Subject: Microplate mover with stacks for our regional laboratories

Dear design office,

We are the purchasing office for a group of public health laboratories. Our staff carry microplates between storage and the instruments by hand, also at night. We will tender for a benchtop microplate mover with three storage stacks, about 150 sets a year.

It handles plates to ANSI/SLAS 1 and 2 (127.76 x 85.48 x 14.35 mm), filled, up to 0.32 kg. Each stack holds at least 30. Instruments stand all round the mover. Some take a plate lengthwise and some across, and the mover has to serve both. It must reach 370 mm from its centre to the middle of a plate, in any direction, with 500 mm of vertical travel. A transfer from a stack to an instrument on the opposite side may take 10 s. It should also read the linear and matrix codes on the plates.

Bench space is tight. When it turns, the mover must stay within a circle of 420 mm, cables aside, and under a shelf at 800 mm. The stacks may reach 450 mm from its centre, and must fit on any of its four sides, as the laboratories rearrange their benches. The whole set may weigh 36 kg.

It runs from an external 24 V supply and may draw 380 W at its peak. The rooms are dry and air-conditioned. The operator needs a stop button that can lie where he sits. Neither the arm nor a plate may fall when the power goes.

We understand that your works is a machining and sheet-metal shop. It can take on dedicated tooling for eight pieces at most, and two fitters build each set with hand tools.

Kind regards,
Laboratory Purchasing

# The design

**What the bench and the plates ask**

The hard pair is 370 mm of reach from a machine that turns inside a 420 mm circle. The worst load in normal running is a 0.32 kg plate at full reach while the lift speeds up at 1 g. I also allow for someone who leans on the tower with 100 N, 700 mm up: 70 N m at the base.

**Long reach from a small circle**

1. *A telescope that leaves on both sides.* A rigid arm would sweep a 740 mm circle. Two folding links of 185 mm put the elbow joint, about 30 mm in radius, at 215 mm, outside the 210 mm allowed. A telescope through the rotation axis draws in fully. As it runs out either way, any direction lies within a quarter turn, unless the plate's heading matters.

2. *Three stages.* With two, each stage moves ±185 mm. Its rail then needs 370 mm plus 54.5 mm for a pair of guide blocks, 425 mm in all. With three, ±410 mm takes ±137 mm a stage, and slides of 335 mm are enough. A motor belt drives the upper slide. An endless belt on each slide, clamped to the stages above and below, makes the others follow.

3. *Two blocks on each miniature rail, 32 mm apart.* The lower slide (0.45 kg) and the loaded gripper (0.67 kg) put 0.45 x 9.81 x 0.137 + 0.67 x 9.81 x 0.273 = 2.4 N m on the first stage. Over 32 mm that is 75 N, or 38 N a block, twice that at 1 g. A block is rated at 980 N.

**A tower that turns round a standing plate**

4. *Two tower halves with the arm between them.* They stand on extruded spines and are tied by turntable and top plate. The inner walls are 155.6 mm apart, as a plate's diagonal is 153.7 mm. A plate can therefore stand on a fixed centre platform while the tower turns a quarter and grips it the other way.

5. *Endless rotation.* A cable loop would limit the turn, and sometimes force nearly a full turn back: 1.6 s at 225 deg/s. A slip ring of 120 mm removes the limit. It fits the 126 mm bore of the hub, inside a thin four-point bearing of 152.4 mm bore. The 70 N m make a pair of 70/0.162 = 430 N across its balls, against 17 kN.

6. *One lift rail, in one half.* A second rail would have to run parallel to it, some 200 mm away, over the whole height. The single block stands 14 mm off the axis. At full reach to the far side and 1 g the arm twists it with about 10 N m: 250 N over its 39 mm steel body, against 11.4 kN.

**What each axis needs and has**

| Axis | Needs | Has |
|---|---|---|
| Rotation | 225 deg/s in 0.2 s; about 0.27 kg m² x 20 rad/s² = 5 N m | 0.32 N m x 40, less losses: 11 N m |
| Lift | 3.1 kg x 2 g = 60 N | 0.32 x 3/0.00955, less losses: 88 N |
| Reach | about 0.9 kg x 8 m/s² = 7 N | 0.055 x 5/0.00716/3, less losses: 10 N |
| Grip | friction of 0.35 at 1 g | 8.9 N at each finger |

Moving masses are estimates. At its 20 N m peak the rotation belt pulls 20/0.0796 = 250 N. The gearhead's face is sunk into the turntable, so this acts 20 mm from it: 5 N m, or 30 MPa in the 12 mm shaft.

**Nothing falls**

7. *A spring-applied brake on the lift motor.* It holds 0.2 x 3/0.00955 = 63 N at the belt. Arm and plate weigh 30 N.

8. *A twin screw closes the jaws.* A spring would hold too, but its force would change between the two widths of a plate. With a lead of 1 mm the screw's slope would be about 0.09, just below the friction of bronze on steel, 0.1 or more, and grease or vibration could use up that margin. Its lead is therefore 0.5 mm, which halves the slope to about 0.045, so it should lock itself. It needs less torque for the same force, but the jaws move half as fast, at 5 mm/s each, which adds about 0.5 s to a transfer, or 3 s if the plate is turned on the platform. The jaws open from 75 to 134 mm and take a plate by either side.

9. *A stop puck on a lead.* Its button makes the drives brake at once; 0.3 s later two relays in series cut the motor power. The lift's brake falls in at once.

**Stacks that the arm can enter**

10. *Open stacks.* Feeding from below would need a drive in each stack. Here 14 rods guide the plates with 0.9 to 1 mm a side, either way round. The front rods leave 66.7 mm for the 55 mm slides, so the arm goes down to the lowest plate. Rods and bow give 513 mm: 35 plates of full height.

11. *One docking plate for three stacks.* It slides under ledges of the base, which repeat every 90 degrees. Pins of 12 and 10 mm let a stack go on only one way.

**Leads through three moving joints**

Supply and data enter at the base's rim, pass the slip ring and lie in a duct of the turntable. A cable chain of 18 mm radius follows the lift, with 1.3 mm cores that bend at 14 diameters. A flat cable 0.1 mm thick rolls in a loop to the gripper, which holds the code scanner. Rotation and lift electronics sit in the plain half, behind the vent slots; there is no fan.

**Making it, 150 a year**

- Base, turntable, platform, slides, beam, bracket, gripper: 6061-T6, milled. Most are milled from two sides, and base, slides and beam are drilled in their edges too; bracket and gripper body are cut from five sides.
- Hub, housing, fixed pulley: 6061-T6, turned from tube. Hub and housing get bearing seat and pilot in one chucking; the pulley's teeth are milled.
- Tower covers: 5052-H32, 1.52 mm, laser-cut, bent and rolled. Inner walls: 1.21 mm steel, cut and bent.
- Spines: 6063-T6. One extruded section serves both; the lift's also gets a milled rail seat.
- Arm hood, two skirts, blue strip: ABS, moulded; hood and skirts have draft.
- Finger pads: extruded NBR profile.
- Dedicated tools: four moulds and two dies.
- Bought: bearings, rails, belts, small pulleys, motors with gearheads, slip ring, sensors, scanner.

**Putting it together**

1. Fit post, slip ring, panels and docking plate to the base.
2. Clamp bearing and fixed pulley to the turntable; add the rotation drive.
3. Build both spines with lift and boards, and erect them.
4. Lower the tower onto the base's spigot, then drive the pulley's dowel and the slip ring's pin.
5. Lay the leads, cover them, and fit platform and walls.
6. Build the telescope on the bench, bolt it to the lift, and fit its covers.
7. Plug in the gripper beside the arm, then screw it up.
8. Fit top plate and tower covers, and set the stacks on their pins.

For service, twelve screws free each tower cover. Two holes in the base's floor let a key reach the rotation drive's four screws as the tower is turned, to tension its belt, once the mover is unscrewed from its bench.

**Check against the brief**

- Plates of 0.32 kg: to be tested; the pads' friction on real plates decides.
- Lengthwise and across: grip met, 75 to 134 mm. The tower's turn round a plate with the sharpest corners has 0.2 mm to spare, which flatness and paint of the walls can use up; it is to be tested with a closer nest on the platform.
- 30 plates a stack: met, 35.
- Reach 370 mm: met, 410 mm both ways.
- Travel 500 mm: met, 575 mm with the arm run out and about 530 mm over the empty platform.
- Transfer in 10 s: to be tested for a plate that keeps its way round; moves at full speed, ramps and gripping add up to about 6 s. Missed for one that is turned on the platform: opening the jaws from 85 to 132 mm, at 5 mm/s each, adds 4.7 s, and lifting, turning and gripping again about 2.6 s, which makes 13 s. To save over 3 s, the grip needs a faster motor of at least the same torque, and has to open while the tower lifts and turns. Until then plates must be stacked the way round that their instrument takes them.
- Codes: to be tested on the laboratories' labels.
- Circle of 420 mm: met, 379 mm over the data plug, without the power lead and its plug.
- Height 800 mm: met, 717 mm with the arm at the top.
- Stacks within 450 mm: met, 397 mm, on any of four sides.
- 36 kg: estimated at 32.5 kg, to be weighed.
- 24 V: met. 380 W: missed if all peaks coincide; rotation, lift and reach alone take 15 A x 24 V = 360 W at their peaks, and with up to 1 A for the logic, 0.25 A for the lift's brake and 0.2 A for the grip it is 395 W. The firmware must hold all four axes to 14.5 A together, and the draw is then to be tested.
- Stop button: missed as drawn, on a lead of less than 0.3 m that keeps it beside the base. The lead must reach the operator's seat, and we have to ask the laboratories how far that is.
- Arm held without power: met, 63 N against 30 N.
- Plate held without power: to be tested; the pads' friction and the screw's margin decide.
- Tooling for eight pieces: met, seven pieces from six tools.
- Two fitters with hand tools: to be tried on the first set. The 28 clinch nuts need a press, so the sheet-metal shop must set them beforehand.

**Weak spots**

- A plate with 3.2 mm corners that lies at the edge of its play on the platform clears the walls by only 0.9 mm, and one with 1.6 mm corners, the sharpest that the standard allows, by 0.2 mm. The platform's nest must therefore be made 0.4 mm closer a side, which leaves the sharpest 0.8 mm.
- A 1 mm gap under the turntable and another under the platform are the only seals, so a large spill can get in and reach the slip ring. Both gaps need overlapping rims before release.
- A lean of 70 N m can tip the mover over the edge of its base (25 kg x 9.81 x 0.175 m = 43 N m) unless it is screwed to the bench, for which it has four M6 threads. Each set therefore comes with four M6 screws and washers to suit its bench, whose thickness we ask for with the order, and the manual has it screwed down before it first runs. That costs four new holes whenever it moves, and the laboratories have yet to be asked whether they allow them. The screws aren't in the model yet.
- Rotation and reach have no brake and can be pushed when unpowered. That also lets staff free a plate.
- With the arm run out, the teaching plate must come off the platform for the lowest 22 mm of the lift, and any other plate for the lowest 8 mm.
- The drive boards still have to prove themselves at the motors' 5.5 A, and their bridges' pin numbers must be checked against the data sheet.
- Open fingers pass the stacks' top bows by about 2 mm, so the stacks need careful teaching.

design.py (build123d, millimetres) builds the pieces and their assembly, and ends with product, the parts list, where each made piece names the folder of its shop programs. Its other words: bodies: what moves as one, the first standing still; joins: how the copies of a body hold; joints: a tree, each at 0 in the pose drawn; after: joints that move first; stops: copies that meet at the end of a range; couples: gears, screws, belts and cables; cables: drawn only; order: each copy with the way it comes from, and how far; show: about six seconds of the product at work; comes_out: pulls right out; beside: lies by the product; in_place: wound, tied or threaded where it sits; yearly: how many are made in a year; spec: the ratings, loads, sizes and flows of such a product; drives: what moves each axis; tools: tool points with their payload; unit: two parts of one bought reducer or screw. Part 1 of 5:

FILE: design.py
"""Benchtop microplate mover: endless rotation, lift, two-way telescope and gripper, with three stacks."""
import functools
import math

from build123d import *
from build123d import SkipClean


# ---- pose
TURN = -17.5  # the arm's direction, from dock 3
REACH_AT = 9  # the gripper, from the rotation axis
OPENING = 90  # between the finger pads

# ---- axes
REACH, GRIP_MIN, GRIP_MAX = 410, 75, 134  # open, the pads pass 2.2 mm outside the nest of a plate that lies across
STAGES = 3  # upper slide, lower slide and gripper carriage share the reach evenly
STAGE_AT = REACH_AT / STAGES

# ---- microplate to ANSI/SLAS 1 and 2
PLATE_L, PLATE_W, PLATE_H, PLATE_R = 127.76, 85.48, 14.35, 3.2
NEST_L, NEST_W = 129.6, 87.4  # what stacks and platform leave free round it: 0.8 a side for the largest plate of the standard

# ---- base
BASE_R, BASE_H, FLAT_R, PAD_W = 175, 30, 171, 51
RECESS_R, RECESS_TO, RECESS_CORNER = 155, 34, 6.5
RECESS_EDGE = 0.8  # rounds the upright edges at each recess's mouth
DOCK_T, LEDGE_T, DOCK_HOLE_Y = 6.35, 6, 38  # the docking plate reaches under the ledges
LEDGE_TOP = DOCK_T + LEDGE_T
FLOOR, WELL_R = 6, 151
BAY_W, BAY_FROM, CHANNEL_W, CHANNEL_Z, FOIL_T = 50, 118, 18, 1.5, 0.25
BENCH_R, BENCH_DOWEL_Y = 163, 14  # M6 threads under the four pads, and two dowel holes, fix the robot on a table
SPIGOT_W, SPIGOT_H, SPIGOT_LEAD = 6, 5, 1.5  # leads the fixed pulley, and with it the tower, onto the base
SOCKET_ANGLE, BLANK_ANGLE = 45, 135
PANEL_W, PANEL_H, PANEL_T, PANEL_Z, PANEL_SCREW = 64, 25, 1.52, 15.5, 28.5
POWER_AT, DATA_AT, DSUB_PITCH, JACK_POST, PLUG_HOOD = -17, 8, 25, 4.8, 9  # D-sub DE-9
HOME_R, HOME_AT, SENSOR_PITCH, SENSOR_GAP, SENSOR_L, PLATE_SENSOR_L, SENSOR_TAIL = 155, 256, 0.5, 0.5, 18, 12, 3
LOCK_R, LOCK_AT, LOCK_HOLE_AT, LOCK_DEEP, LOCK_IN = 166, 41, 90, 14, 7.7

# ---- rotation
THIN_SECTION_BEARING_D = 152.4  # bore
THIN_SECTION_BEARING_OD = 171.45  # outer diameter
THIN_SECTION_BEARING_B = 9.525  # width
THIN_SECTION_BEARING_PITCH = 161.925  # balls' circle
THIN_SECTION_BEARING_BALL = 4.76  # ball diameter, about
THIN_SECTION_BEARING_N = 62  # balls, about
THIN_SECTION_BEARING_LIP = 164.78  # outer ring's inner diameter at the top; wider where angular contact leaves the shoulder off
BEARING_D, BEARING_OD, BEARING_B, BEARING_TOP = THIN_SECTION_BEARING_D, THIN_SECTION_BEARING_OD, THIN_SECTION_BEARING_B, 32
BEARING_Z = BEARING_TOP - BEARING_B
INNER_LIP_R, OUTER_LIP_R, HOUSING_R, HOUSING_Z, HOUSING_SCREW_R = 78.5, 83.2, 98, 20, 92
CLAMP_GAP = 0.25  # the screws bear on the bearing's rings, also when these are 0.13 narrow
HUB_BORE_R, HUB_PILOT_R, HUB_FLANGE, RING_SCREW_R, RING_FOOT_R = 63, 65.5, 2.5, 70, 76
RING_TEETH, PINION_TEETH, TURN_BELT_TEETH, TURN_BELT_Z, TURN_RATIO = 100, 20, 118, 14, 8
RING_GROOVE_R, RING_GROOVE_DEEP, RING_FLANK, RING_TIP_R = 1.6, 2.2, 7, 0.48  # the HTD 5M groove: root radius, depth, flare of each flank and tip radius
POST_D, POST_FOOT_D, POST_FOOT_H, POST_PILOT, POST_SCREW_R = 25.4, 42, 5, 12, 16.5
SLIP_D, SLIP_HUB_D, SLIP_BODY = 120, 34, (1, 23.3)  # the slip ring's disc has 38 mm of radius on each face, for 43.5 mm of tracks in all
SLIP_Z, SLIP_PIN_R, SLIP_HOLE_R, SIGHT_R = FLOOR + POST_FOOT_H, 57, 23, 46
HEAD_D, HEAD_L, HEAD_PCD, HEAD_PILOT, HEAD_SHAFT, HEAD_OUT = 50, 50, 44, (35, 4), 12, 24.5  # the rotation's gearhead, of frame 50
HEAD_Z, HEAD_SLIDE, PINION_HUB = 34, 2, (22, 7)  # its face is sunk into the turntable, so that the belt pulls 20 mm from it
NEMA17, NEMA17_PILOT = 31, 22  # hole square and pilot of the lift's gearhead
KEYS = {8: (3, 16, 1.2, 1.4), 12: (4, 14, 1.5, 1.8)}  # to DIN 6885, by the shaft: width, length, height over the shaft and depth in the hub

# ---- turntable and platform
TABLE_Z, TABLE_T, WAY_W, WAY_RIM, WAY_TOP, WAY_FLAT, WAY_R = 31, 8, 155, 10.5, 13, 81, 172.5
WAY_BLEND, COLLAR_R, COLLAR_X, COLLAR_H = 2, 79, 36, 1  # the way blends into the deck, and rises to a round-edged collar under the platform
DECK = TABLE_Z + TABLE_T
UNDER_TABLE, DUCT_Z, DUCT_ENDS, DUCT_ROUND, DUCT_RIM = 35, 36.3, (-106, 120), 50, 25.5  # the cable duct is open from above, under the platform
PLAIN_DUCT, LIFT_DUCT, LEAD_WINDOW = (-17, 17), (1, 24), ((-21, -1), (-50, -28))  # the slip ring's plugs come up through the window
WALL_NOTCH, PLAIN_NOTCH, LIFT_NOTCH, NOTCH_R = (*PLAIN_DUCT, 5), (-18, 18, 18), (2, 20, 10), 2.5  # sides and height of the leads' ways at the foot of wall and spines
PLATFORM_R, PLATFORM_Z, PLATFORM_T, NEST_H, LEAD_IN = 75, 45, 4, 2, 1
RELIEF_L, RELIEF_W, RELIEF_DEEP = 108, 62, 0.5  # a cross in the nest's floor, so that a plate stands on its rim
TEACH_PIN_AT = (42, 7)  # its collar stands clear of the gripper's ends, and between a jaw's rods
TEACH_POCKET, TEACH_POCKET_X = (84, 70, 10), -14  # with its pin the teaching plate weighs less than the payload

# ---- tower
TOP_Z, TOP_T, TOP_OVER = 712, 4.76, 1
TOWER_H = TOP_Z - DECK
COVER_R, COVER_Y, COVER_X, COVER_T, COVER_EDGE, COVER_GAP = 105, 62, 100, 1.52, 79, 0.5
COVER_RELIEF = 2  # the flanges end so much higher than the roll, over the way's blend
COVER_BEND, COVER_FLAT, COVER_ARCS = 3, 2, 12  # radius of the edge bends, the flat between them and the roll, and the arcs of half the roll
COVER_SCREW_Y, COVER_SCREW_Z, SCREW_PITCH, COVER_SCREWS = 86.5, 61, 125, 6
VENTS, VENT_TOP, VENT_PITCH, VENT_W, VENT_FROM, VENT_MARGIN = 21, 617, 25, 4.5, -78, 66
STRIP_LOW, STRIP_TOP, STRIP_T, STRIP_EDGE, STRIP_NARROW, STRIP_WIDE, STRIP_SEGMENTS = 63, 674, 3, 128, 26, 51, 24
GROOVE_R, GROOVE_DEEP, STRIP_CORNER = 1.2, 0.7, 3
WALL_Y, WALL_T, WALL_R, WALL_FLANGE_TO, TAB_X, TAB_W, TAB_TO, TAB_HOLE = 79, 1.21, 1.21, 93, 76, 24, 96, 89
SLOT_FROM, SLOT_TO, WALL_SCREW_X, CLINCH_HOLE = -10, 39, -22, 4.2
WALL_SCREW_Z = [78, *(183 + SCREW_PITCH * k for k in range(5))]
SPINE_W, SPINE_D, SPINE_WEB, SPINE_LEG, SPINE_BOSS = 112, 36, 6, 6, 12
SPINE_RIB_X, SPINE_RIB_H, SEAT_DEEP = (21.2, 24.5), 3, 0.3  # the lift rail's seat, and its shoulder on the rib, are milled in one pass
LIFT_SPINE_Y, PLAIN_SPINE_Y, SPINE_DOWEL_X, DOWEL_SLOT_DEEP = 104, 88, 28, 5.5
DRIVE_BOARD, CONTROL_BOARD, BOARD_T, BOARD_EDGE = (64, 50), (84, 160), 1.6, 4
CONTROL_Z, DRIVE_ZS, BOARD_POST = 505, (270, 360), 8
RESISTOR_Z, RESISTOR_HOLE = 640, (9.9, 9.15)  # the brake resistor gives its heat to the plain spine
DRIVE_PLUGS = {"bus": (26.3, -5), "motor": (-7.5, -19.1), "encoder": (8.5, -20.3), "home": (20, -20.3), "gripper": (-27.9, 6)}
CONTROL_PLUGS = {"supply": (-23, -69), "puck": (-20, 73), "rotation": (-6, -68), "lift": (10.3, -69), "arm": (30, -67), "resistor": (26, 68)}  # every latch faces an edge

# ---- lift
RAIL_X, RAIL_W, RAIL_FROM, RAIL_TO, RAIL_PITCH, RAIL_FIRST, RAIL_HOLES = 14, 15, 63, 709, 60, 89, 11
RAIL_Y, RAIL_SEAT_X = LIFT_SPINE_Y + SEAT_DEEP, (RAIL_X - RAIL_W / 2 - 0.5, RAIL_X + RAIL_W / 2)
BLOCK_H, BLOCK_L, BLOCK_W, BLOCK_HOLES, BLOCK_THREAD = 28, 61.4, 34, 26, 5
ARM_Z = 668  # the seam of the arm's covers, level with the middle of the lift's block
BRACKET_X, BRACKET_H, BRACKET_T, BRACKET_WEB, BRACKET_FILLET, TONGUE_TO = (-9, 37), 64, 10, 14, 8, 14
BRACKET_Y = RAIL_Y - BLOCK_H
CLAMP_L, CLAMP_T, CLAMP_Y = 30, 4, (80.5, 103.3)
CLAMP_LEG = RAIL_X - BLOCK_W / 2 - BRACKET_X[0]  # this leg of the bracket lies on the block's ground side, and levels the arm
LIFT_BELT_W, LIFT_BELT_Y, LIFT_TEETH, LIFT_LOW_Z, LIFT_C, LIFT_RATIO = 12, 92, 20, 61, 637.5, 3
GUARD_X, GUARD_T, GUARD_LEG, GUARD_H, GUARD_SCREWS = (-7.5, 5.5), 1.21, 24, 20, [(1.5, -5.5), (1.5, 5.5)]
CHAIN_R, CHAIN_Y, CHAIN_LIFT, CHAIN_Z, CHAIN_FIXED_Z, CHAIN_LEG, CHAIN_LEG_T, ANCHOR_T = 18, 90, 7.5, 674, 370, (-30.5, 10), 5.5, 2.66
CHAIN_END_SCREW, TIE_W, TIE_T, BUS_D = 5.5, 2.5, 1, 4  # a tie holds the arm's bus on each end of the chain
BUS_BEND, BUS_GROOVE_W, BUS_GROOVE_DEEP = 12, 4.8, 4.6  # from there it lies in the bracket's side, under a cover
BUS_GROOVE = [(CHAIN_Y, -1.5), (94, -14), (94, -26), (70, -26), (70, 2.6), (0, 2.6)]  # the corners of its way
BUS_COVER_T, BUS_COVER_FROM, BUS_COVER_SCREWS = 0.76, 45, [(83, -15), (72.5, 3.5), (59.5, -4)]
BUFFER_H, BUFFER_LOW, BUFFER_TOP, BUFFER_AT = 10, 25, 12, (28, 83.5)
LIFT_UP = round(TOP_Z - BUFFER_TOP - ARM_Z - BLOCK_L / 2, 2)
LIFT_DOWN = round(DECK + BUFFER_LOW - ARM_Z + BLOCK_L / 2, 2)
LIFT_HOME, TOP_BUFFER_AT = (34, 665), (RAIL_X, 82)

# ---- arm
HOOD_L, HOOD_CORNER, HOOD_W, HOOD_END_W, HOOD_H, HOOD_WALL, HOOD_LEAN = 176, 165, 48, 44.5, 48, 2, 2.2
SADDLE_X, SADDLE_END, SADDLE_MID, SADDLE_CROWN = 122, 30, 19, 3
SKIRT_H, SKIRT_LIP, NOTCH_W, NOTCH_H, HOOD_SCREW_X = 39, 32, 58, 25, 147  # the upper slide's belt and idlers run out under the notch's top
BRACKET_PLAY = 2.5  # the lift skirt's notch passes the bus cover's screws
HOOD_BOSS, DRAFT = (90, 32), 0.01  # the screw bosses, and the mouldings' draft as a slope
HOOD_EDGE = 2.5  # the round of the end blocks' and the saddle's edges
INSIDE_R, BOSS_ROOT_R = 1.2, 0.8  # the inside corners of hood and skirts, and the roots of their bosses
SHUT_OFF = 3  # the skirts' ends lean so many degrees where they meet, so that cavity and core shut on a slope
BEAM_L, BEAM_W, BEAM_T, BEAM_Z = 342, 74, 8, 657
BEAM_TOP = BEAM_Z + BEAM_T
MINI_L, MINI_Y, MINI_W, MINI_H, MINI_PITCH = 334, 19, 7, 8, 15
MINI_BLOCK_L, MINI_BLOCK_W, MINI_HOLES, MINI_THREAD, MINI_SPREAD = 22.5, 17, (8, 12), 2.5, 32  # two blocks on each rail bear a stage's overhang as a pair of forces
MINI_SCREW_X = [MINI_PITCH * (k + 0.5) for k in (0, 2, 4, 6, 8, 9)]  # an idler's pin passes over the last hole
RIB_H, RAIL_RIB_X, RAIL_RIB_W, BLOCK_RIB_X, BLOCK_RIB_W = 1, (24, 136), 2, (11, 21), 1  # shoulders for both rails, and for the blocks of one side
SLIDE_L, SLIDE_W, SLIDE_T = 335, 55, 5
STAGE_H, STAGE_STOP = MINI_H + SLIDE_T, (SLIDE_L - MINI_SPREAD - MINI_BLOCK_L) / 2
CAP_W, CAP_T, CAP_SCREW_Y, UPPER_CAP, LOWER_CAP = 52, 2.66, 23, (-5, 0.5, 5, 21.4), (-7, -4.5, 7.5, 8)  # a cap's foot, notch and top, and the notch's width
LANE_Y, LANE_W, IDLER_ROOM, STAGE_TEETH, STAGE_BELT_TEETH, STAGE_BELT_W = 6.9, 7, 15, 12, 219, 5  # the endless belts bear 56 N, and carry 45 N at the peak
FORK_X, FORK_W, FORK_SCREW_Y, FORK_LOCK_X = (-7.8, 11), 16, 5.75, 9  # one idler of each stage sits in a fork, which two screws draw out to 25 N of tension
TAKE_UP, FORK_WEB, FORK_NOTCH = 1.2, 2, 1.25  # the fork's way, the lugs that its screws bear on, and the room for their heads
GRAB_L, GRAB_Y, GRAB_H, GRAB_SCREW, KEEPER_T, KEEPER_SCREW_Z = 18, (4.4, 10.2), 7.6, (4.5, 7.5), 0.91, 2  # belt clamps of the stages, each on six teeth
POST_Y, POST_X, POST_L, POST_FOOT, POST_FOOT_T = (4.4, 9.4), 6.5, 15, (-20, 20), 6.4  # the upper slide's drive post
REACH_TEETH, REACH_RATIO, REACH_MOTOR_X, REACH_C, REACH_BELT_Z, REACH_BELT_W = 15, 5, -149.5, 312, 670.5, 6
BRIDGE, BRIDGE_T, BRIDGE_SCREW, REACH_MOTOR_PCD = (28, 58, 13), 2.5, (8, 24.5), 26
REACH_BUFFER, BUFFER_STROKE = (6, 8), 3.25  # the drive post meets a buffer so far before the blocks meet the caps; 0.7 J squeeze it by 3 mm
LUG_Y, LUG_H, LUG_AXIS = (3.2, 10.2), 7, 4  # each buffer stands endwise on a lug under the beam
ARM_BOARD_X, ARM_BOARD_POST, ARM_SADDLE = 136, 18, (35, -22.5)
REACH_HOME = (-167.5, 0)  # the upper slide covers this sensor over one half of its stroke, so that it tells which way home lies
SERVICE_LOOP_X = -20  # 120 mm of flat cable lie folded under the gripper's lid, so that it is plugged in with the body beside the arm
FLEX_W, FLEX_T, FLEX_LOOP_X, FLEX_SLOT_X, FLEX_ON_SLIDE, FLEX_ON_CARRIAGE = 5.5, 0.1, -44, (-126, 18), 34, 29  # the flat cable bends at 100 times its thickness or more
GROMMET, ROLLER_D, ROLLER_W = (6, 9), 20, 6
GUIDE_POSTS, GUIDE_POST_H, GUIDE_STRIP, GUIDE_SLIT_X = (-131, 48), 8, (8, 0.61), 40  # the flat cable's loop rolls under this strip

# ---- gripper
GRIP_X, GRIP_W, GRIP_H, GRIP_WALL, GRIP_FLOOR = (-33, 35), 57, 24, 2, 8
GRIP_Z = BEAM_Z - STAGES * STAGE_H - GRIP_H
GRIP_SCREWS = [(x, s * 23.5) for x in (GRIP_X[0] + 8, GRIP_X[1] - 4) for s in (1, -1)]
ROD_D, ROD_L, ROD_XS, ROD_Z = 4, 70, (8, -15.5), 4
BUSH_D, BUSH_L, BUSH_DEPTHS, BUSH_SEAT = 5.5, 4, (23, 0), 28  # two bushes guide each rod
LEAD_Z, LEAD, LEAD_L, NUT_D, NUT_L = 15, 0.5, 87, 7, 35  # so fine a lead locks itself
GEAR_MODULE, GEAR_TEETH, GEAR_W, WEB_Y, WEB_L, WEB_H, WEB_SCREW = 0.5, 24, 3, (-4.5, 0.5), 46, 14, 20.5
GEAR_C, SHAFT_FLAT = GEAR_MODULE * GEAR_TEETH, 0.5
JAW_L, JAW_T, JAW_H, JAW_SCREW = 38, 7, 20, (3.6, 4.5)
FINGER_T, FINGER_LOW, FINGER_TOP, FINGER_LIP = 0.91, 14.5, 8, 2.3  # the tip curls inward under the pad, and shields its edge
PAD_L, PAD_T, PAD_RAMP, PAD_LAND = 34, 3.5, 1.6, 2.4  # a ramp leads from the lip to the land, which takes a plate under the skirt of its lid
JAW_Y, PAD_Z = OPENING / 2 + PAD_T, FINGER_T - FINGER_LOW  # the jaw's outer face, and the pad's foot
SCAN_W, SCAN_H, SCAN_D, SCAN_Z, SCAN_SCREW = 28, 10, 10, 7.5, 18
PLATE_SENSOR_AT = (27.5, -11)  # it looks down, and finds the top plate of a stack before the gripper touches it
GRIP_BOARD, GRIP_BOARD_AT, GRIP_BOARD_POST, GRIP_BOARD_HOLES = (21, 20), (15.5, 15.3), 4, [(6.5, 7), (6.5, -7)]
GRIP_PLUGS = {"flat cable": (-1.1, -2), "motor": (-7.3, -4.4), "scanner": (-7.3, 4.7), "sensor": (-0.9, 6.6)}

# ---- stacks
STACK_R, STACK_ANGLES, DOCK_R, DOCK_HALF, DOCK_TONGUE, DOCK_BOLT = 317, (30, 0, -30), 397, 45, 86, (376, 43.3)
BACK_W, BACK_T, BACK_H, BACK_CORNER = 123, 9.53, 650, 26
HANDLE_Z, HANDLE_L, HANDLE_H, WINDOW_W, WINDOW_LOW, BAR = 625.5, 104, 27, 64, 22, (543, 570)
FOOT_H, FOOT_SCREW_Y, FOOT_NOTCH, FOOT_TUNNEL = 15.88, 42, (33, 34), 9
FOOT_RECESS, FOOT_RECESS_X = (90, 14, 0.8), 11
MAIN_PIN, SLOT_PIN = (-46, 12, 20), (20, 10, 18)  # place, diameter and length: a stack fits one way only
PIN_Z, PIN_NOSE, PIN_MOUTH = 0.3, 2, 0.8  # 11 mm of the main pin stand in its hole with 0.1 of play, so a stack that is pushed binds within one degree
GUIDE_D, GUIDE_L, BOW_T, BOW_R, BOW_IN_R, BOW_CORNER, BOW_SCREW_Y = 6.35, 507, 6.35, 81.5, 76, 1.6, (51.5, 58)
LONG, SHORT = (NEST_L + GUIDE_D) / 2, (NEST_W + GUIDE_D) / 2
GUIDES = [(-57, SHORT), (-SHORT, 56), (-36.5, LONG), (36.5, LONG), (SHORT, 56), (57, SHORT), (LONG, 36.5)]  # one side: a plate fits lengthwise or across
TARGET_W, TARGET_H, TARGET_T, TARGET_SCREW = 62, 25, 3.04, 22.5
TARGET_SEAT, TARGET_SUNK = 5.5, 2  # the target lies back in the cross bar, clear of the lower slide's cap

# ---- control puck
PUCK_AT, PUCK_R, PUCK_H, PUCK_WALL, PUCK_TOP, PUCK_LID_T, PUCK_SCREW_R = (-85, 240), 38, 36, 6, 3, 2.28, 35
STOP_AT, START_AT, BUTTON_HOLE, PUCK_PORT_Z = (-15, 4), (16, 4), 16.2, 17

# ---- standard parts: pitch, clearance hole, cap head (diameter, height, key)
PITCH = {1.6: 0.35, 2: 0.4, 2.5: 0.45, 3: 0.5, 4: 0.7, 5: 0.8, 6: 1, 8: 1.25}
CLEAR = {1.6: 1.8, 2: 2.4, 2.5: 2.9, 3: 3.4, 4: 4.5, 5: 5.5, 6: 6.6}
CAP_HEAD = {2: (3.8, 2, 1.5), 2.5: (4.5, 2.5, 2), 3: (5.5, 3, 2.5), 4: (7, 4, 3), 5: (8.5, 5, 4), 6: (10, 6, 5)}
SUNK_HEAD = {1.6: (3, 0.9), 2: (4.48, 1.3), 3: (6.72, 2), 4: (8.96, 2.5), 5: (11.2, 3)}
# toothed belts: pitch, back outside the pitch line, land inside it, tooth depth, half widths at root and tip
HTD3, HTD5 = (3, 0.8, 0.38, 1.1, 0.85, 0.4), (5, 1.17, 0.57, 1.9, 1.55, 0.7)

UP = (Align.CENTER, Align.CENTER, Align.MIN)
DOWN = (Align.CENTER, Align.CENTER, Align.MAX)
X, Y, Z = Vector(1, 0, 0), Vector(0, 1, 0), Vector(0, 0, 1)


def polar(r, angle, *z):
    return (r * math.cos(math.radians(angle)), r * math.sin(math.radians(angle)), *z)


def ring(r, count, first=0):
    return [polar(r, first + 360 * k / count) for k in range(count)]


def corners(x, y, at=(0, 0)):
    return [(at[0] + i * x, at[1] + j * y) for i in (1, -1) for j in (1, -1)]


def facing(way, points, z=None):
    """Places whose z axis points that way; flat points lie at the height z."""
    return [Location(Plane((*p, z) if len(p) == 2 else p, z_dir=way)) for p in points]


def block(xs, ys, zs, mode=Mode.ADD):
    with Locations((min(xs), min(ys), min(zs))):
        Box(*(abs(b - a) for a, b in (xs, ys, zs)), align=Align.MIN, mode=mode)


def drilled(places, d, deep):
    with Locations(*places):
        Cylinder(d / 2, deep, align=DOWN, mode=Mode.SUBTRACT)


def tapped(places, d, deep):
    """A blind thread for a screw that goes in so deep, with its run-out and the tap drill's hole under it."""
    drilled(places, d, deep + 1.6 * PITCH[d])
    drilled(places, d - PITCH[d], deep + 3.3 * PITCH[d])


def counterbored(places, d, through, deep):
    drilled(places, CLEAR[d], through)
    drilled(places, {2: 4.3, 2.5: 5, 3: 6, 4: 7.5, 5: 9.5}[d], deep)


def countersunk(places, d, through):
    drilled(places, CLEAR[d], through)
    with Locations(*places):
        Cone(CLEAR[d] / 2, SUNK_HEAD[d][0] / 2, (SUNK_HEAD[d][0] - CLEAR[d]) / 2, align=DOWN, mode=Mode.SUBTRACT)


def revolved(*points):
    """A round body from its half section, as (radius, height)."""
    with BuildPart() as part:
        with BuildSketch(Plane.XZ):
            Polygon(*points, align=None)
        revolve(axis=Axis.Z)
    return part.part


def rounded(*points):
    """An outline through points (x, y) or (x, y, corner radius)."""
    with BuildSketch() as outline:
        turn = sum(a[0] * b[1] - b[0] * a[1] for a, b in zip(points, points[1:] + points[:1]))
        Polygon(*[p[:2] for p in (points if turn > 0 else points[::-1])], align=None)
        for p in points:
            if len(p) == 3:
                fillet(outline.vertices().sort_by_distance((p[0], p[1], 0))[0], p[2])
    return outline.sketch


def both_sides(*points):
    """Half an outline, and its mirror image across the x axis."""
    return (*points, *[(p[0], -p[1], *p[2:]) for p in points[::-1]])


def pitch_r(belt, teeth):
    return belt[0] * teeth / (2 * math.pi)


def belt_length(r1, r2, c):
    a = math.asin((r1 - r2) / c)
    return 2 * c * math.cos(a) + r1 * (math.pi + 2 * a) + r2 * (math.pi - 2 * a)


# ---- worked out from the sizes above
RING_R, PINION_R = pitch_r(HTD5, RING_TEETH), pitch_r(HTD5, PINION_TEETH)
TURN_C = 130
for _ in range(20):  # the distance at which the stock belt is taut
    TURN_C += (HTD5[0] * TURN_BELT_TEETH - belt_length(RING_R, PINION_R, TURN_C)) / 2
LIFT_R, REACH_R, STAGE_R = pitch_r(HTD3, LIFT_TEETH), pitch_r(HTD3, REACH_TEETH), pitch_r(HTD3, STAGE_TEETH)
IDLER_X = (STAGE_BELT_TEETH - STAGE_TEETH) * HTD3[0] / 4
LIFT_X = BRACKET_X[0] - HTD3[1] - LIFT_R  # the lift's pulleys
SPINE_HOLES = [(s * (SPINE_W - SPINE_BOSS) / 2, y) for s in (1, -1) for y in (SPINE_BOSS / 2, SPINE_D - SPINE_BOSS / 2)]
SPINE_SCREWS = [(x, s * (y0 + y)) for s, y0 in ((1, LIFT_SPINE_Y), (-1, PLAIN_SPINE_Y)) for x, y in SPINE_HOLES]
SPINE_DOWELS = [(i * SPINE_DOWEL_X, s * (y0 + SPINE_WEB / 2)) for s, y0 in ((1, LIFT_SPINE_Y), (-1, PLAIN_SPINE_Y)) for i in (1, -1)]
TAB_SCREWS = corners(TAB_X, TAB_HOLE)
HOUSING_SCREWS, HUB_SCREWS, RING_SCREWS = ring(HOUSING_SCREW_R, 8, 22.5), ring(RING_SCREW_R, 6, 30), ring(RING_SCREW_R, 6, 0)
RING_DOWEL_AT, POST_SCREWS = 105, ring(POST_SCREW_R, 3, 105)
RING_DOWEL = polar(RING_SCREW_R, RING_DOWEL_AT)
HEAD_HOLES = ring(HEAD_PCD / 2, 4, 45)
TURN_MOTOR_SCREWS = [(x, y - TURN_C) for x, y in HEAD_HOLES]
LIFT_MOTOR_SCREWS = [(x, LIFT_SPINE_Y, z) for x, z in corners(NEMA17 / 2, NEMA17 / 2, (LIFT_X, LIFT_LOW_Z))]
RAIL_ZS = [RAIL_FIRST + RAIL_PITCH * k for k in range(RAIL_HOLES)]
COVER_ZS = [COVER_SCREW_Z + SCREW_PITCH * k for k in range(COVER_SCREWS)]
DOCK_SCREWS = [(-math.sqrt(LOCK_R**2 - DOCK_HOLE_Y**2), s * DOCK_HOLE_Y) for s in (1, -1)]  # a key reaches them through the turntable's free M8 hole
GUARD_ZS = (LIFT_LOW_Z, LIFT_LOW_Z + LIFT_C)
TONGUE_SCREWS, TONGUE_DOWELS = [(x, 30) for x in (-3, 24)] + [(17, 20)], [(x, 19) for x in (-3, 26)]
CLAMP_SCREWS = [(y, z) for y in (LIFT_BELT_Y - 8.5, LIFT_BELT_Y + 8.5) for z in (-10, 10)]
CHAIN_SCREWS = [(CHAIN_Y + s * CHAIN_END_SCREW, CHAIN_Z - 1) for s in (1, -1)]
ANCHOR_X = BRACKET_X[1] + 2 * (CHAIN_LIFT + CHAIN_R)
ANCHOR_SCREWS = [(39, CHAIN_FIXED_Z + s * 6) for s in (1, -1)]
MINI_SCREWS = [(i * x, j * MINI_Y) for x in MINI_SCREW_X for i in (1, -1) for j in (1, -1)]
MINI_BLOCKS = [(i * MINI_SPREAD / 2, j * MINI_Y) for i in (-1, 1) for j in (1, -1)]
MINI_BLOCK_SCREWS = [p for middle in MINI_BLOCKS for p in corners(MINI_HOLES[0] / 2, MINI_HOLES[1] / 2, middle)]
GRAB_SCREWS = [(s * GRAB_SCREW[0], GRAB_SCREW[1]) for s in (1, -1)]
DRIVE_POST_SCREWS = [(POST_FOOT[0] + 3, LANE_Y), (POST_FOOT[1] - 3, LANE_Y)]
LUG_X = POST_FOOT[1] + STAGE_STOP - BUFFER_STROKE + REACH_BUFFER[1]
REACH_BUFFERS = [p for s in (-1, 1) for p in facing(X * -s, [(s * LUG_X, sum(LUG_Y) / 2, -LUG_AXIS)])]
FORK_AT, FORK_WALL = (-IDLER_X, -LANE_Y), FORK_NOTCH + FORK_WEB - SLIDE_L / 2
BRIDGE_SCREWS = corners(*BRIDGE_SCREW, (REACH_MOTOR_X, 0))
GRIP_BOARD_SCREWS = [(GRIP_BOARD_AT[0] + x, GRIP_BOARD_AT[1] + y) for x, y in GRIP_BOARD_HOLES]
RESISTOR_HOLES = [(s * RESISTOR_HOLE[0], s * RESISTOR_HOLE[1]) for s in (1, -1)]
HOOD_SCREW_Z = BEAM_Z + BEAM_T / 2
SKIRT_BOSSES = [(s * HOOD_SCREW_X, -BEAM_W / 2, HOOD_SCREW_Z - ARM_Z) for s in (1, -1)]
BACK_X = -NEST_L / 2  # the back plate's inner face, from the stack's middle
ALL_GUIDES = [(x, s * y) for s in (1, -1) for x, y in GUIDES]


def board_holes(size, at=(0, 0)):
    return corners(size[0] / 2 - BOARD_EDGE, size[1] / 2 - BOARD_EDGE, at)


TOWER_BOARD_HOLES = [p for size, z in ((CONTROL_BOARD, CONTROL_Z), *((DRIVE_BOARD, z) for z in DRIVE_ZS)) for p in board_holes(size, (0, z))]
ARM_BOARD_HOLES = board_holes(DRIVE_BOARD[::-1], (ARM_BOARD_X, 0))


# ================================================================ base and rotation
def dock_recess(grow=0):
    """One of the eight recesses beside the docks, for the dock on +x."""
    with BuildSketch() as recess:
        Polygon((100, PAD_W / 2), (220, PAD_W / 2), polar(260, RECESS_TO), polar(120, RECESS_TO), align=None)
        Circle(RECESS_R, mode=Mode.SUBTRACT)
        fillet(recess.vertices().sort_by_distance((0, 0, 0))[:2], RECESS_CORNER)
        if grow:
            offset(amount=grow)
    return recess.sketch


def make_base():
    with BuildSketch() as pair:
        add(dock_recess())
        mirror(about=Plane.XZ)
    middle = (RECESS_TO + math.degrees(math.asin(PAD_W / 2 / BASE_R))) / 2
    with BuildPart() as base:
        with BuildSketch():
            Circle(BASE_R)
            with PolarLocations(FLAT_R + 10, 4, SOCKET_ANGLE):
                Rectangle(20, 100, mode=Mode.SUBTRACT)
            for side in (1, -1):  # the straight fronts of the ledges
                with PolarLocations(FLAT_R + 10, 4, side * middle):
                    Rectangle(20, 100, mode=Mode.SUBTRACT)
        extrude(amount=BASE_H)
        for z, high in ((0, DOCK_T), (LEDGE_TOP, BASE_H - LEDGE_TOP)):
            with BuildSketch(Plane.XY.offset(z)):
                with PolarLocations(0, 4):
                    add(pair.sketch)
            extrude(amount=high, mode=Mode.SUBTRACT)
        mouths = base.edges().filter_by(Axis.Z).filter_by(lambda e: math.hypot(e.center().X, e.center().Y) > FLAT_R and not DOCK_T < e.center().Z < LEDGE_TOP and e.length < BASE_H - 1)
        fillet(mouths, RECESS_EDGE)
        drilled(facing(Z, [(0, 0)], BASE_H), 2 * WELL_R, BASE_H - FLOOR)
        with BuildSketch(Plane.XY.offset(FLOOR)):
            Circle(HUB_BORE_R - 0.05)
            Circle(HUB_BORE_R - SPIGOT_W, mode=Mode.SUBTRACT)
        extrude(amount=SPIGOT_H)
        with BuildSketch(Plane.XY.offset(CHANNEL_Z).rotated((0, 0, SOCKET_ANGLE))):  # socket bay and cable channel
            add(rounded(*both_sides((POST_FOOT_D / 2 + 3, CHANNEL_W / 2, 5), (BAY_FROM, CHANNEL_W / 2), (BAY_FROM, BAY_W / 2, 6.5), (BASE_R + 5, BAY_W / 2))))
        extrude(amount=BASE_H, mode=Mode.SUBTRACT)
        chamfer(base.edges().filter_by_position(Axis.Z, FLOOR + SPIGOT_H - 0.01, FLOOR + SPIGOT_H + 0.01).filter_by(lambda e: e.center().length < WELL_R), SPIGOT_LEAD)
        docks = [(Rot(0, 0, 90 * k) * Pos(*p, LEDGE_TOP)) for k in range(4) for p in DOCK_SCREWS]
        drilled(docks, CLEAR[6], LEDGE_TOP)  # for docking plates
        tapped(facing(-Z, ring(BENCH_R, 4), 0), 6, 9)
        drilled(facing(-Z, [(s * BENCH_R, BENCH_DOWEL_Y) for s in (1, -1)], 0), 6.02, 9)
        drilled(facing(Z, [polar(math.hypot(x, y), SOCKET_ANGLE + 180) for x, y in TURN_MOTOR_SCREWS[::3]], FLOOR), 9, FLOOR)  # a key reaches the drive's screws here, to tension the belt
        countersunk(facing(-Z, RING_SCREWS, 0), 5, FLOOR)
        countersunk(facing(-Z, POST_SCREWS, 0), 4, FLOOR)
        drilled(facing(Z, [RING_DOWEL], FLOOR), 3.98, FLOOR)
        drilled(facing(Z, [(0, 0)], FLOOR), POST_PILOT + 0.02, FLOOR)
        drilled(facing(Z, [polar(HOME_R + 1, 270)], BASE_H), 6.1, 3)  # home magnet
        drilled(facing(Z, [polar(LOCK_R, LOCK_HOLE_AT)], BASE_H), 8.5, LOCK_DEEP)  # the shipping screw locks the tower here
        for angle in (SOCKET_ANGLE, BLANK_ANGLE):
            tapped([Rot(0, 0, angle) * p for p in facing(X, [(FLAT_R, s * PANEL_SCREW, PANEL_Z) for s in (1, -1)])], 3, 4.5)
    return base.part


def make_channel_cover():  # keeps the base's cables down, clear of the belt and the pinion that circle over them
    with BuildPart() as cover:
        with BuildSketch():
            Circle(WELL_R - 2)
            with Locations((RING_R, 0)):
                RectangleRounded(WELL_R, BAY_W + 16, 5, align=(Align.MIN, Align.CENTER), mode=Mode.INTERSECT)
        extrude(amount=FOIL_T)
    return cover.part


def duct_plan():
    """From the plain half to the slip ring's window, and round the post to the lift's half."""
    (plain, lift), ((left, _), (low, high)) = DUCT_ENDS, LEAD_WINDOW
    return rounded((PLAIN_DUCT[0], plain, 4.5), (PLAIN_DUCT[1], plain, 4.5), (PLAIN_DUCT[1], -68, 10), (DUCT_ROUND, -24, 10), (DUCT_ROUND, 24, 10), (LIFT_DUCT[1], 61, 10),
                   (LIFT_DUCT[1], lift, 4.5), (LIFT_DUCT[0], lift, 4.5), (LIFT_DUCT[0], 48, 10), (DUCT_RIM, 12, 10), (DUCT_RIM, -10, 10), (14, high + 1, 10),
                   (left - 1, high + 1, 4.5), (left - 1, low - 2, 4.5), (PLAIN_DUCT[0], low - 8, 10))


def make_duct_cover():  # is stuck on after the leads are laid, and keeps them off the platform, which stands still over them
    with BuildPart() as cover:
        with BuildSketch():
            offset(duct_plan(), amount=2.4)
            Rectangle(4 * DUCT_ROUND, WAY_W - 1, mode=Mode.INTERSECT)
        extrude(amount=FOIL_T)
    return cover.part


def make_blank_panel():
    with BuildPart() as panel:
        with BuildSketch():
            RectangleRounded(PANEL_W, PANEL_H, 2)
        extrude(amount=PANEL_T)
        drilled(facing(Z, [(s * PANEL_SCREW, 0) for s in (1, -1)], PANEL_T), CLEAR[3], PANEL_T)
    return panel.part


def make_socket_panel():
    with BuildPart() as panel:
        add(make_blank_panel())
        with BuildSketch():
            with Locations((POWER_AT, 0)):
                Circle(6.1)
            with Locations((DATA_AT, 0)):  # cut-out for a D-sub DE-9
                RectangleRounded(19.6, 11.4, 2)
                with GridLocations(DSUB_PITCH, 1, 2, 1):
                    Circle(1.6)
        extrude(amount=PANEL_T, mode=Mode.SUBTRACT)
    return panel.part


def make_fixed_pulley():  # HTD 5M, 100 teeth; its top bears the main bearing's inner ring
    high, tip = BEARING_Z - FLOOR, RING_R - HTD5[2]
    apex = RING_GROOVE_R / math.sin(math.radians(RING_FLANK))  # where a groove's flanks would meet, from the middle of its root
    groove = rounded((0, 0, RING_GROOVE_R), polar(apex + 2, -RING_FLANK), polar(apex + 2, RING_FLANK))
    with BuildPart() as pulley:
        add(revolved((HUB_BORE_R, 0.5), (HUB_BORE_R + 0.5, 0), (RING_FOOT_R, 0), (RING_FOOT_R, high), (HUB_PILOT_R + 0.5, high), (HUB_PILOT_R, high - 0.5), (HUB_PILOT_R, high - 3), (HUB_BORE_R, high - 3)))
        with BuildSketch(Plane.XY.offset(2)) as teeth:
            Circle(tip)
            with PolarLocations(tip - RING_GROOVE_DEEP + RING_GROOVE_R - apex, RING_TEETH):
                add(groove, mode=Mode.SUBTRACT)
            fillet(teeth.vertices().filter_by(lambda v: math.hypot(v.X, v.Y) > tip - 0.01), RING_TIP_R)
            Circle(RING_FOOT_R - 1, mode=Mode.SUBTRACT)
        extrude(amount=high - 2)
        counterbored(facing(-Z, HUB_SCREWS, 0), 4, high, 5)
        tapped(facing(-Z, RING_SCREWS, 0), 5, 10)
        with BuildSketch():  # the spigot centres it, so the dowel that clocks it stands in a slot
            with PolarLocations(RING_SCREW_R, 1, RING_DOWEL_AT):
                SlotCenterToCenter(1.5, 4.04)
        extrude(amount=8, mode=Mode.SUBTRACT)
    return pulley.part


def make_bearing_hub():
    seat, pilot = BEARING_D / 2 - 0.005, HUB_PILOT_R - 0.06
    with BuildPart() as hub:
        add(revolved((HUB_BORE_R, -2.5), (pilot - 0.5, -2.5), (pilot, -2), (pilot, CLAMP_GAP), (seat - 0.5, CLAMP_GAP), (seat, CLAMP_GAP + 0.5), (seat, BEARING_B), (INNER_LIP_R, BEARING_B), (INNER_LIP_R, BEARING_B + HUB_FLANGE), (HUB_BORE_R, BEARING_B + HUB_FLANGE)))
        drilled(facing(Z, HUB_SCREWS, BEARING_B + HUB_FLANGE), 4, 20)
    return hub.part


def make_bearing_housing():
    high, lip, seat = BEARING_TOP - HOUSING_Z, BEARING_Z - HOUSING_Z, BEARING_OD / 2 + 0.005
    with BuildPart() as housing:
        add(revolved((OUTER_LIP_R, 0), (HOUSING_R, 0), (HOUSING_R, high - 0.4), (HOUSING_R - 0.4, high), (seat + 0.5, high), (seat, high - 0.5), (seat, lip), (OUTER_LIP_R, lip)))
        counterbored(facing(-Z, HOUSING_SCREWS, 0), 4, high, 4)
    return housing.part


def make_centre_post():
    high, foot, r, pilot = PLATFORM_Z - FLOOR, POST_FOOT_D / 2, POST_D / 2 - 0.02, POST_PILOT / 2 - 0.01
    with BuildPart() as post:
        add(revolved((0, -4), (pilot - 0.5, -4), (pilot, -3.5), (pilot, 0), (foot, 0), (foot, POST_FOOT_H), (r, POST_FOOT_H), (r, high - 0.5), (r - 0.5, high), (0, high)))
        drilled(facing(Z, POST_SCREWS, POST_FOOT_H), 4, POST_FOOT_H)
        tapped(facing(Z, [(0, 0)], high), 4, 8.5)
        drilled(facing(Z, [(8.5, 0)], high), 2.98, 6)
    return post.part


def make_platform():
    with BuildPart() as platform:
        Cylinder(PLATFORM_R, PLATFORM_T, align=UP)
        with BuildSketch(Plane.XY.offset(PLATFORM_T)):  # nest blocks, for a plate lengthwise or across
            with PolarLocations(NEST_L / 2 + 3, 4):
                RectangleRounded(6, 12, 1.5)
            with PolarLocations(0, 4, 45):
                add(rounded((NEST_W / 2, NEST_W / 2, 1.5), (NEST_W / 2 + 15, NEST_W / 2, 1.5), (NEST_W / 2, NEST_W / 2 + 15, 1.5)), rotation=-45)
        extrude(amount=NEST_H)
        chamfer(platform.edges().group_by(Axis.Z)[-1], LEAD_IN)
        with BuildSketch(Plane.XY.offset(PLATFORM_T)):
            with PolarLocations(0, 2, angular_range=180):
                RectangleRounded(RELIEF_L, RELIEF_W, 4)
        extrude(amount=-RELIEF_DEEP, mode=Mode.SUBTRACT)
        countersunk(facing(Z, [(0, 0)], PLATFORM_T - RELIEF_DEEP), 4, PLATFORM_T)
        drilled(facing(-Z, [(8.5, 0)], 0), 3.1, 2.5)
    return platform.part


def make_teaching_plate():  # has the footprint and height of an ANSI/SLAS microplate
    with BuildPart() as plate:
        with BuildSketch():
            RectangleRounded(PLATE_L, PLATE_W, PLATE_R)
        extrude(amount=PLATE_H)
        with BuildSketch():
            with Locations((TEACH_POCKET_X, 0)):
                RectangleRounded(*TEACH_POCKET[:2], 8.5)
        extrude(amount=TEACH_POCKET[2], mode=Mode.SUBTRACT)
        tapped(facing(Z, [TEACH_PIN_AT], PLATE_H), 5, 7)
    return plate.part


def make_teaching_pin():
    with BuildPart() as pin:
        add(revolved((0, -7), (1.9, -7), (2.5, -6.4), (2.5, -1.6), (1.9, -1.6), (1.9, 0), (6, 0), (6, 7.5), (5.5, 8), (2.5, 8), (2.5, 23.5), (2, 24), (0, 24)))
    return pin.part

def make_turntable():
    pilot, top = BEARING_TOP - TABLE_Z, WAY_TOP - COLLAR_H
    with BuildPart() as collar:
        with BuildSketch(Plane.XY.offset(top - 1)) as plan:
            Circle(COLLAR_R)
            Rectangle(2 * COLLAR_X, 2 * BASE_R)
            fillet(plan.vertices().filter_by(lambda v: 1 < abs(v.Y) < COLLAR_R), 4.5)
        extrude(amount=1 + COLLAR_H)
        fillet(collar.edges().group_by(Axis.Z)[-1], COLLAR_H)
        Box(2 * BASE_R, WAY_W, WAY_TOP, align=UP, mode=Mode.INTERSECT)
    with BuildPart() as blend:
        with BuildSketch(Plane.YZ):
            with Locations((0, TABLE_T)):
                Rectangle(WAY_W + 2 * WAY_BLEND, WAY_BLEND, align=(Align.CENTER, Align.MIN))
                Rectangle(WAY_W, WAY_BLEND, align=(Align.CENTER, Align.MIN), mode=Mode.SUBTRACT)
            with Locations(*[(s * (WAY_W / 2 + WAY_BLEND), TABLE_T + WAY_BLEND) for s in (1, -1)]):
                Circle(WAY_BLEND, mode=Mode.SUBTRACT)
        extrude(amount=BASE_R, both=True)
        with BuildSketch(Plane.XZ):  # it runs out with the way's rounded ends
            add(rounded((0, 0), (WAY_R - 0.2, 0), (WAY_R - 0.2, WAY_RIM + 0.2, 2), (0, WAY_RIM + 0.2)))
        revolve(axis=Axis.Z, mode=Mode.INTERSECT)
    with BuildPart() as way:
        with BuildSketch(Plane.XZ):
            Polygon((-BASE_R, 1), (BASE_R, 1), (BASE_R, WAY_RIM), (WAY_FLAT, top), (-WAY_FLAT, top), (-BASE_R, WAY_RIM), align=None)
        extrude(amount=WAY_W / 2, both=True)
        Cylinder(WAY_R, WAY_TOP + 1, align=UP, mode=Mode.INTERSECT)
        fillet(way.edges().filter_by(GeomType.ELLIPSE), 2)
    with BuildPart() as table:
        Cylinder(BASE_R, TABLE_T, align=UP)
        fillet(table.edges().filter_by(GeomType.CIRCLE).sort_by(Axis.Z)[-1], 2)
        add([way.part, blend.part, collar.part])
        under = facing(-Z, [(0, 0)], 0)
        drilled(under, 2 * HOUSING_R, pilot)
        with BuildSketch():  # the housing's pilot, round a land that bears on the bearing's outer ring
            Circle(HOUSING_R + 0.03)
            Circle(BEARING_OD / 2 - 0.2, mode=Mode.SUBTRACT)
        extrude(amount=pilot + CLAMP_GAP, mode=Mode.SUBTRACT)
        drilled(under, 2 * OUTER_LIP_R, UNDER_TABLE - TABLE_Z)
        drilled(under, 2 * SLIP_HOLE_R, WAY_TOP)
        extrude(Pos(0, 0, DUCT_Z - TABLE_Z) * duct_plan(), amount=WAY_TOP, mode=Mode.SUBTRACT)
        with BuildSketch():
            (left, right), (low, high) = LEAD_WINDOW
            with Locations((left, low)):
                RectangleRounded(right - left, high - low, 4.5, align=Align.MIN)
            with Locations((-SIGHT_R, 0)):  # the slip ring's notch is turned under its pin through this hole
                Circle(6)
        extrude(amount=WAY_TOP, mode=Mode.SUBTRACT)
        with BuildSketch():  # the drive slides outward to tension its belt
            with Locations((0, -TURN_C)):
                SlotCenterToCenter(HEAD_SLIDE, HEAD_PILOT[0] + 0.2, rotation=90)
            with Locations(*TURN_MOTOR_SCREWS):
                SlotCenterToCenter(HEAD_SLIDE, CLEAR[4], rotation=90)
        extrude(amount=TABLE_T, mode=Mode.SUBTRACT)
        with BuildSketch(Plane.XY.offset(HEAD_Z - TABLE_Z)):  # the gearhead's seat
            with Locations((0, -TURN_C)):
                SlotCenterToCenter(HEAD_SLIDE, HEAD_D + 1, rotation=90)
        extrude(amount=TABLE_T, mode=Mode.SUBTRACT)
        tapped(facing(-Z, [p for p in HOUSING_SCREWS if abs(p[1]) < WAY_W / 2], pilot), 4, 6)
        drilled(facing(Z, [p for p in HOUSING_SCREWS if abs(p[1]) > WAY_W / 2] + [BUFFER_AT], TABLE_T), 4, TABLE_T)
        drilled(facing(Z, [(-SLIP_PIN_R, 0)], WAY_TOP), 3.98, WAY_TOP)
        countersunk(facing(-Z, SPINE_SCREWS, 0), 5, TABLE_T)
        drilled(facing(Z, SPINE_DOWELS[::2], TABLE_T), 3.02, TABLE_T)
        with BuildSketch(Plane.XY.offset(TABLE_T)):  # each spine's second dowel stands in a slot
            with Locations(*SPINE_DOWELS[1::2]):
                SlotCenterToCenter(1.5, 3.04)
        extrude(amount=-DOWEL_SLOT_DEEP, mode=Mode.SUBTRACT)
        drilled(facing(Z, TAB_SCREWS, TABLE_T), 3, TABLE_T)
        drilled(facing(Z, [polar(HOME_R, HOME_AT)], TABLE_T), 5, TABLE_T)  # M5 x 0.5
        drilled(facing(Z, ring(LOCK_R, 2, LOCK_AT), TABLE_T), 8, TABLE_T)
    return table.part


# ================================================================ tower
def spine_section():
    """The extruded channel of both spines: the web's face lies on y = 0, and a boss for a screw runs in each corner."""
    out, boss, leg = SPINE_W / 2, SPINE_W / 2 - SPINE_BOSS, SPINE_W / 2 - SPINE_LEG
    half = [(out, 0, 1), (out, SPINE_D, 1), (boss, SPINE_D, 1), (boss, SPINE_D - SPINE_BOSS + 1, 1), (leg, SPINE_D / 2 + 2, 1), (leg, SPINE_D / 2 - 2, 1), (boss, SPINE_BOSS - 1, 1), (boss, SPINE_WEB, 1)]
    rib = [(SPINE_RIB_X[0], 0), (SPINE_RIB_X[0], -SPINE_RIB_H), (SPINE_RIB_X[1], -SPINE_RIB_H, 0.5), (SPINE_RIB_X[1], 0, 0.5)]
    return rounded(*half, *[(-x, y, r) for x, y, r in half[::-1]], *rib)


def foot_notch(left, right, high):
    with BuildSketch(Plane.XZ) as notch:
        add(rounded((left, -1), (right, -1), (right, high, NOTCH_R), (left, high, NOTCH_R)))
    return notch.sketch


def spine(notch):
    with BuildPart() as bar:
        extrude(spine_section(), amount=TOWER_H)
        extrude(foot_notch(*notch), amount=-SPINE_WEB, mode=Mode.SUBTRACT)
        tapped(facing(-Z, SPINE_HOLES, 0) + facing(Z, SPINE_HOLES, TOWER_H), 5, 12)
        drilled(facing(-Z, [(s * SPINE_DOWEL_X, SPINE_WEB / 2) for s in (1, -1)], 0), 2.98, 7.5)
    return bar.part


def on_web(points):
    """Places on a spine's face, from (x, height over the bench)."""
    return facing(-Y, [(p[0], 0, p[-1] - DECK) for p in points])


def make_lift_spine():
    with BuildPart() as bar:
        add(spine(LIFT_NOTCH))
        block(RAIL_SEAT_X, (-SPINE_RIB_H, SEAT_DEEP), (0, TOWER_H), Mode.SUBTRACT)
        drilled(on_web([(RAIL_X, z) for z in RAIL_ZS]), 4, SPINE_WEB)
        drilled(on_web([(WALL_SCREW_X, z) for z in WALL_SCREW_Z] + ANCHOR_SCREWS + [(x, at + z) for at in GUARD_ZS for x, z in GUARD_SCREWS]), 3, SPINE_WEB)
        drilled(on_web([LIFT_HOME]), 5, SPINE_WEB)  # M5 x 0.5
        countersunk(on_web(LIFT_MOTOR_SCREWS), 3, SPINE_WEB)
        drilled(on_web([(LIFT_X, LIFT_LOW_Z)]), NEMA17_PILOT + 0.1, SPINE_WEB)
        with BuildSketch(Plane.XZ):  # the idler slides up to tension the belt
            with Locations((LIFT_X, LIFT_LOW_Z + LIFT_C - DECK - 0.5)):
                SlotCenterToCenter(5, CLEAR[5], rotation=90)
        extrude(amount=-SPINE_WEB, mode=Mode.SUBTRACT)
    return bar.part


def make_plain_spine():
    with BuildPart() as bar:
        add(spine(PLAIN_NOTCH))
        drilled(on_web(TOWER_BOARD_HOLES + [(-x, RESISTOR_Z + z) for x, z in RESISTOR_HOLES]), 3, SPINE_WEB)
    return bar.part


def make_top_plate():
    r, x = COVER_R + TOP_OVER, COVER_X + TOP_OVER
    with BuildPart() as plate:
        with BuildSketch():
            SlotCenterToCenter(2 * COVER_Y, 2 * r, rotation=90)
            Rectangle(2 * x, 400, mode=Mode.INTERSECT)
        extrude(amount=TOP_T)
        fillet(plate.edges().group_by(Axis.Z)[-1], 2)
        countersunk(facing(Z, SPINE_SCREWS, TOP_T), 5, TOP_T)
        countersunk(facing(Z, TAB_SCREWS, TOP_T), 3, TOP_T)
        drilled(facing(Z, [TOP_BUFFER_AT], TOP_T), 4, TOP_T)
    return plate.part


def cover_bends():
    """Half the rolled angle, the angle of an edge bend, and the length of the flange beyond it."""
    outer, low, high = COVER_BEND + COVER_T, 60, 80
    for _ in range(40):  # the roll ends where the flange comes to lie at COVER_X
        a = math.radians((low + high) / 2)
        x = (COVER_R - outer) * math.sin(a) + COVER_FLAT * math.cos(a) + outer
        low, high = (low, math.degrees(a)) if x > COVER_X else (math.degrees(a), high)
    return low, 90 - low, COVER_Y + (COVER_R - outer) * math.cos(a) - COVER_FLAT * math.sin(a) - COVER_EDGE


def strip_edge(z):
    """The curved edge of the blue strip at that height, measured round the cover from its crown: an arc that stands upright at the top."""
    rise, flare = STRIP_TOP - STRIP_LOW, STRIP_WIDE - STRIP_NARROW
    r = (rise**2 + flare**2) / (2 * flare)
    return STRIP_EDGE - STRIP_NARROW - r + math.sqrt(r * r - (STRIP_TOP - z) ** 2)


def vents():
    """Each slot's height, and its two ends measured round the cover."""
    return [(z, VENT_FROM, round(strip_edge(z) - VENT_MARGIN, 1)) for z in (VENT_TOP - VENT_PITCH * k for k in range(VENTS))]


def round_cover(s):
    """Turns what lies at the cover's crown, on +y, by s toward the side of the strip."""
    return Rot(0, 0, math.degrees(s / COVER_R))


def make_cover():  # its origin lies on the axis of the roll, level with the turntable's deck
    roll, edge, flange = cover_bends()
    section = []
    for s in (1, -1):
        ends = []
        for r, bend in ((COVER_R, COVER_BEND + COVER_T), (COVER_R - COVER_T, COVER_BEND)):
            section += [CenterArc((0, 0), r, 90 - s * roll * k / COVER_ARCS, -s * roll / COVER_ARCS) for k in range(COVER_ARCS)]
            flat = Line(section[-1] @ 1, section[-1] @ 1 + (section[-1] % 1) * COVER_FLAT)
            turn = JernArc(flat @ 1, flat % 1, bend, -s * edge)
            section += [flat, turn, Line(turn @ 1, turn @ 1 - Y * flange)]
            ends.append(section[-1] @ 1)
        section.append(Line(*ends))
    cuts = []
    for z, start, end in vents():
        with BuildPart() as slot:
            with BuildSketch(Plane.YZ):
                with Locations((COVER_R, 0)):
                    Rectangle(8, VENT_W)
            revolve(axis=Axis.Z, revolution_arc=math.degrees((end - start) / COVER_R))
            with Locations(*[round_cover(s) * Pos(0, COVER_R, 0) for s in (0, end - start)]):
                Cylinder(VENT_W / 2, 6, rotation=(90, 0, 0))
        cuts.append(Pos(0, 0, z - DECK) * round_cover(start) * slot.part)
    hole = Cylinder(CLEAR[3] / 2, 4)
    cuts += [p * hole for s in (1, -1) for p in facing(X, [(s * COVER_X, COVER_SCREW_Y - COVER_Y, z - DECK) for z in COVER_ZS])]
    cuts += [Pos(s * COVER_X, COVER_EDGE - COVER_Y, COVER_GAP) * Box(8, 2 * flange - 2, 2 * COVER_RELIEF) for s in (1, -1)]
    with SkipClean(), BuildPart() as cover:
        extrude(Pos(0, 0, COVER_GAP) * Face(Wire([line.edge() for line in section])), amount=TOWER_H - 2 * COVER_GAP, dir=Z, clean=False)
        add(cuts, mode=Mode.SUBTRACT, clean=False)
    return cover.part


def groove_heights():
    return [(STRIP_TOP - STRIP_LOW) * k / STRIP_SEGMENTS for k in range(1, STRIP_SEGMENTS)]


def make_blue_strip():  # its origin lies on the axis of the roll, and its straight edge on +y
    high = STRIP_TOP - STRIP_LOW
    rows = [high * k / 8 for k in range(9)]
    with BuildPart() as strip:
        with BuildSketch(Plane.YZ):
            with Locations((COVER_R, 0)):
                Rectangle(STRIP_T, high, align=Align.MIN)
            with Locations(*[(COVER_R + STRIP_T + GROOVE_R - GROOVE_DEEP, z) for z in groove_heights()]):
                Circle(GROOVE_R, mode=Mode.SUBTRACT)
        revolve(axis=Axis((0, 0, 0), -Z), revolution_arc=math.degrees((STRIP_WIDE + 3) / COVER_R))
        beyond = []  # all that lies past the curved edge
        for z in rows:
            edge = 90 - math.degrees((STRIP_EDGE - strip_edge(STRIP_LOW + z)) / COVER_R)
            beyond.append(Face(Wire.make_polygon([polar(r, a, z + (z - high / 2) / high * 0.2) for r, a in ((90, edge), (125, edge), (125, 45), (90, 45))])))
        loft(beyond, mode=Mode.SUBTRACT)
        fillet([e for z in (0, -1) for e in strip.edges().group_by(Axis.Z)[z] if e.length < 2 * STRIP_T], STRIP_CORNER)
    return strip.part


def wall(left, right, flanges, holes=()):
    """An inner wall, its face on y = 0 and its foot on z = 0: flanges for the cover at the named sides, a tab at top and foot beside each."""
    out, edge = WALL_R + WALL_T, COVER_X - COVER_T
    face = WALL_Y - WALL_T

    def angle(leg):
        with BuildSketch() as section:  # a bend and its leg; the corner lies at the origin
            with Locations((-out, out)):
                Circle(out)
                Circle(WALL_R, mode=Mode.SUBTRACT)
                Rectangle(out, out, align=(Align.MIN, Align.MAX), mode=Mode.INTERSECT)
            with Locations((0, out)):
                Rectangle(WALL_T, leg - out, align=(Align.MAX, Align.MIN))
        return section.sketch

    with BuildPart() as sheet:
        block((out - edge if -1 in flanges else left, edge - out if 1 in flanges else right), (0, WALL_T), (out, TOWER_H - out))
        for s in flanges:
            extrude(Plane((s * edge, 0, TOWER_H / 2), x_dir=X * s, z_dir=Z * s) * angle(WALL_FLANGE_TO - face), amount=TOWER_H / 2 - out, both=True)
            drilled(facing(X * s, [(s * edge, COVER_SCREW_Y - face, z - DECK) for z in COVER_ZS]), CLINCH_HOLE, WALL_T)
            for way, z, d in ((1, TOWER_H, CLINCH_HOLE), (-1, 0, CLEAR[3])):
                extrude(Plane((s * TAB_X, 0, z), x_dir=Z * way, z_dir=X * -way) * angle(TAB_TO - face), amount=TAB_W / 2, both=True)
                drilled(facing(Z * way, [(s * TAB_X, TAB_HOLE - face)], z), d, WALL_T)
        if holes:
            drilled(facing(-Y, [(x, 0, z - DECK) for x, z in holes]), CLEAR[3], WALL_T)
    return sheet.part


def make_plain_wall():
    with BuildPart() as sheet:
        add(wall(None, None, (1, -1)))
        extrude(foot_notch(*WALL_NOTCH), amount=-WALL_T, mode=Mode.SUBTRACT)
    return sheet.part


def make_belt_wall():
    return wall(None, SLOT_FROM, (-1,), [(WALL_SCREW_X, z) for z in WALL_SCREW_Z])


def make_chain_wall():
    return wall(SLOT_TO, None, (1,))
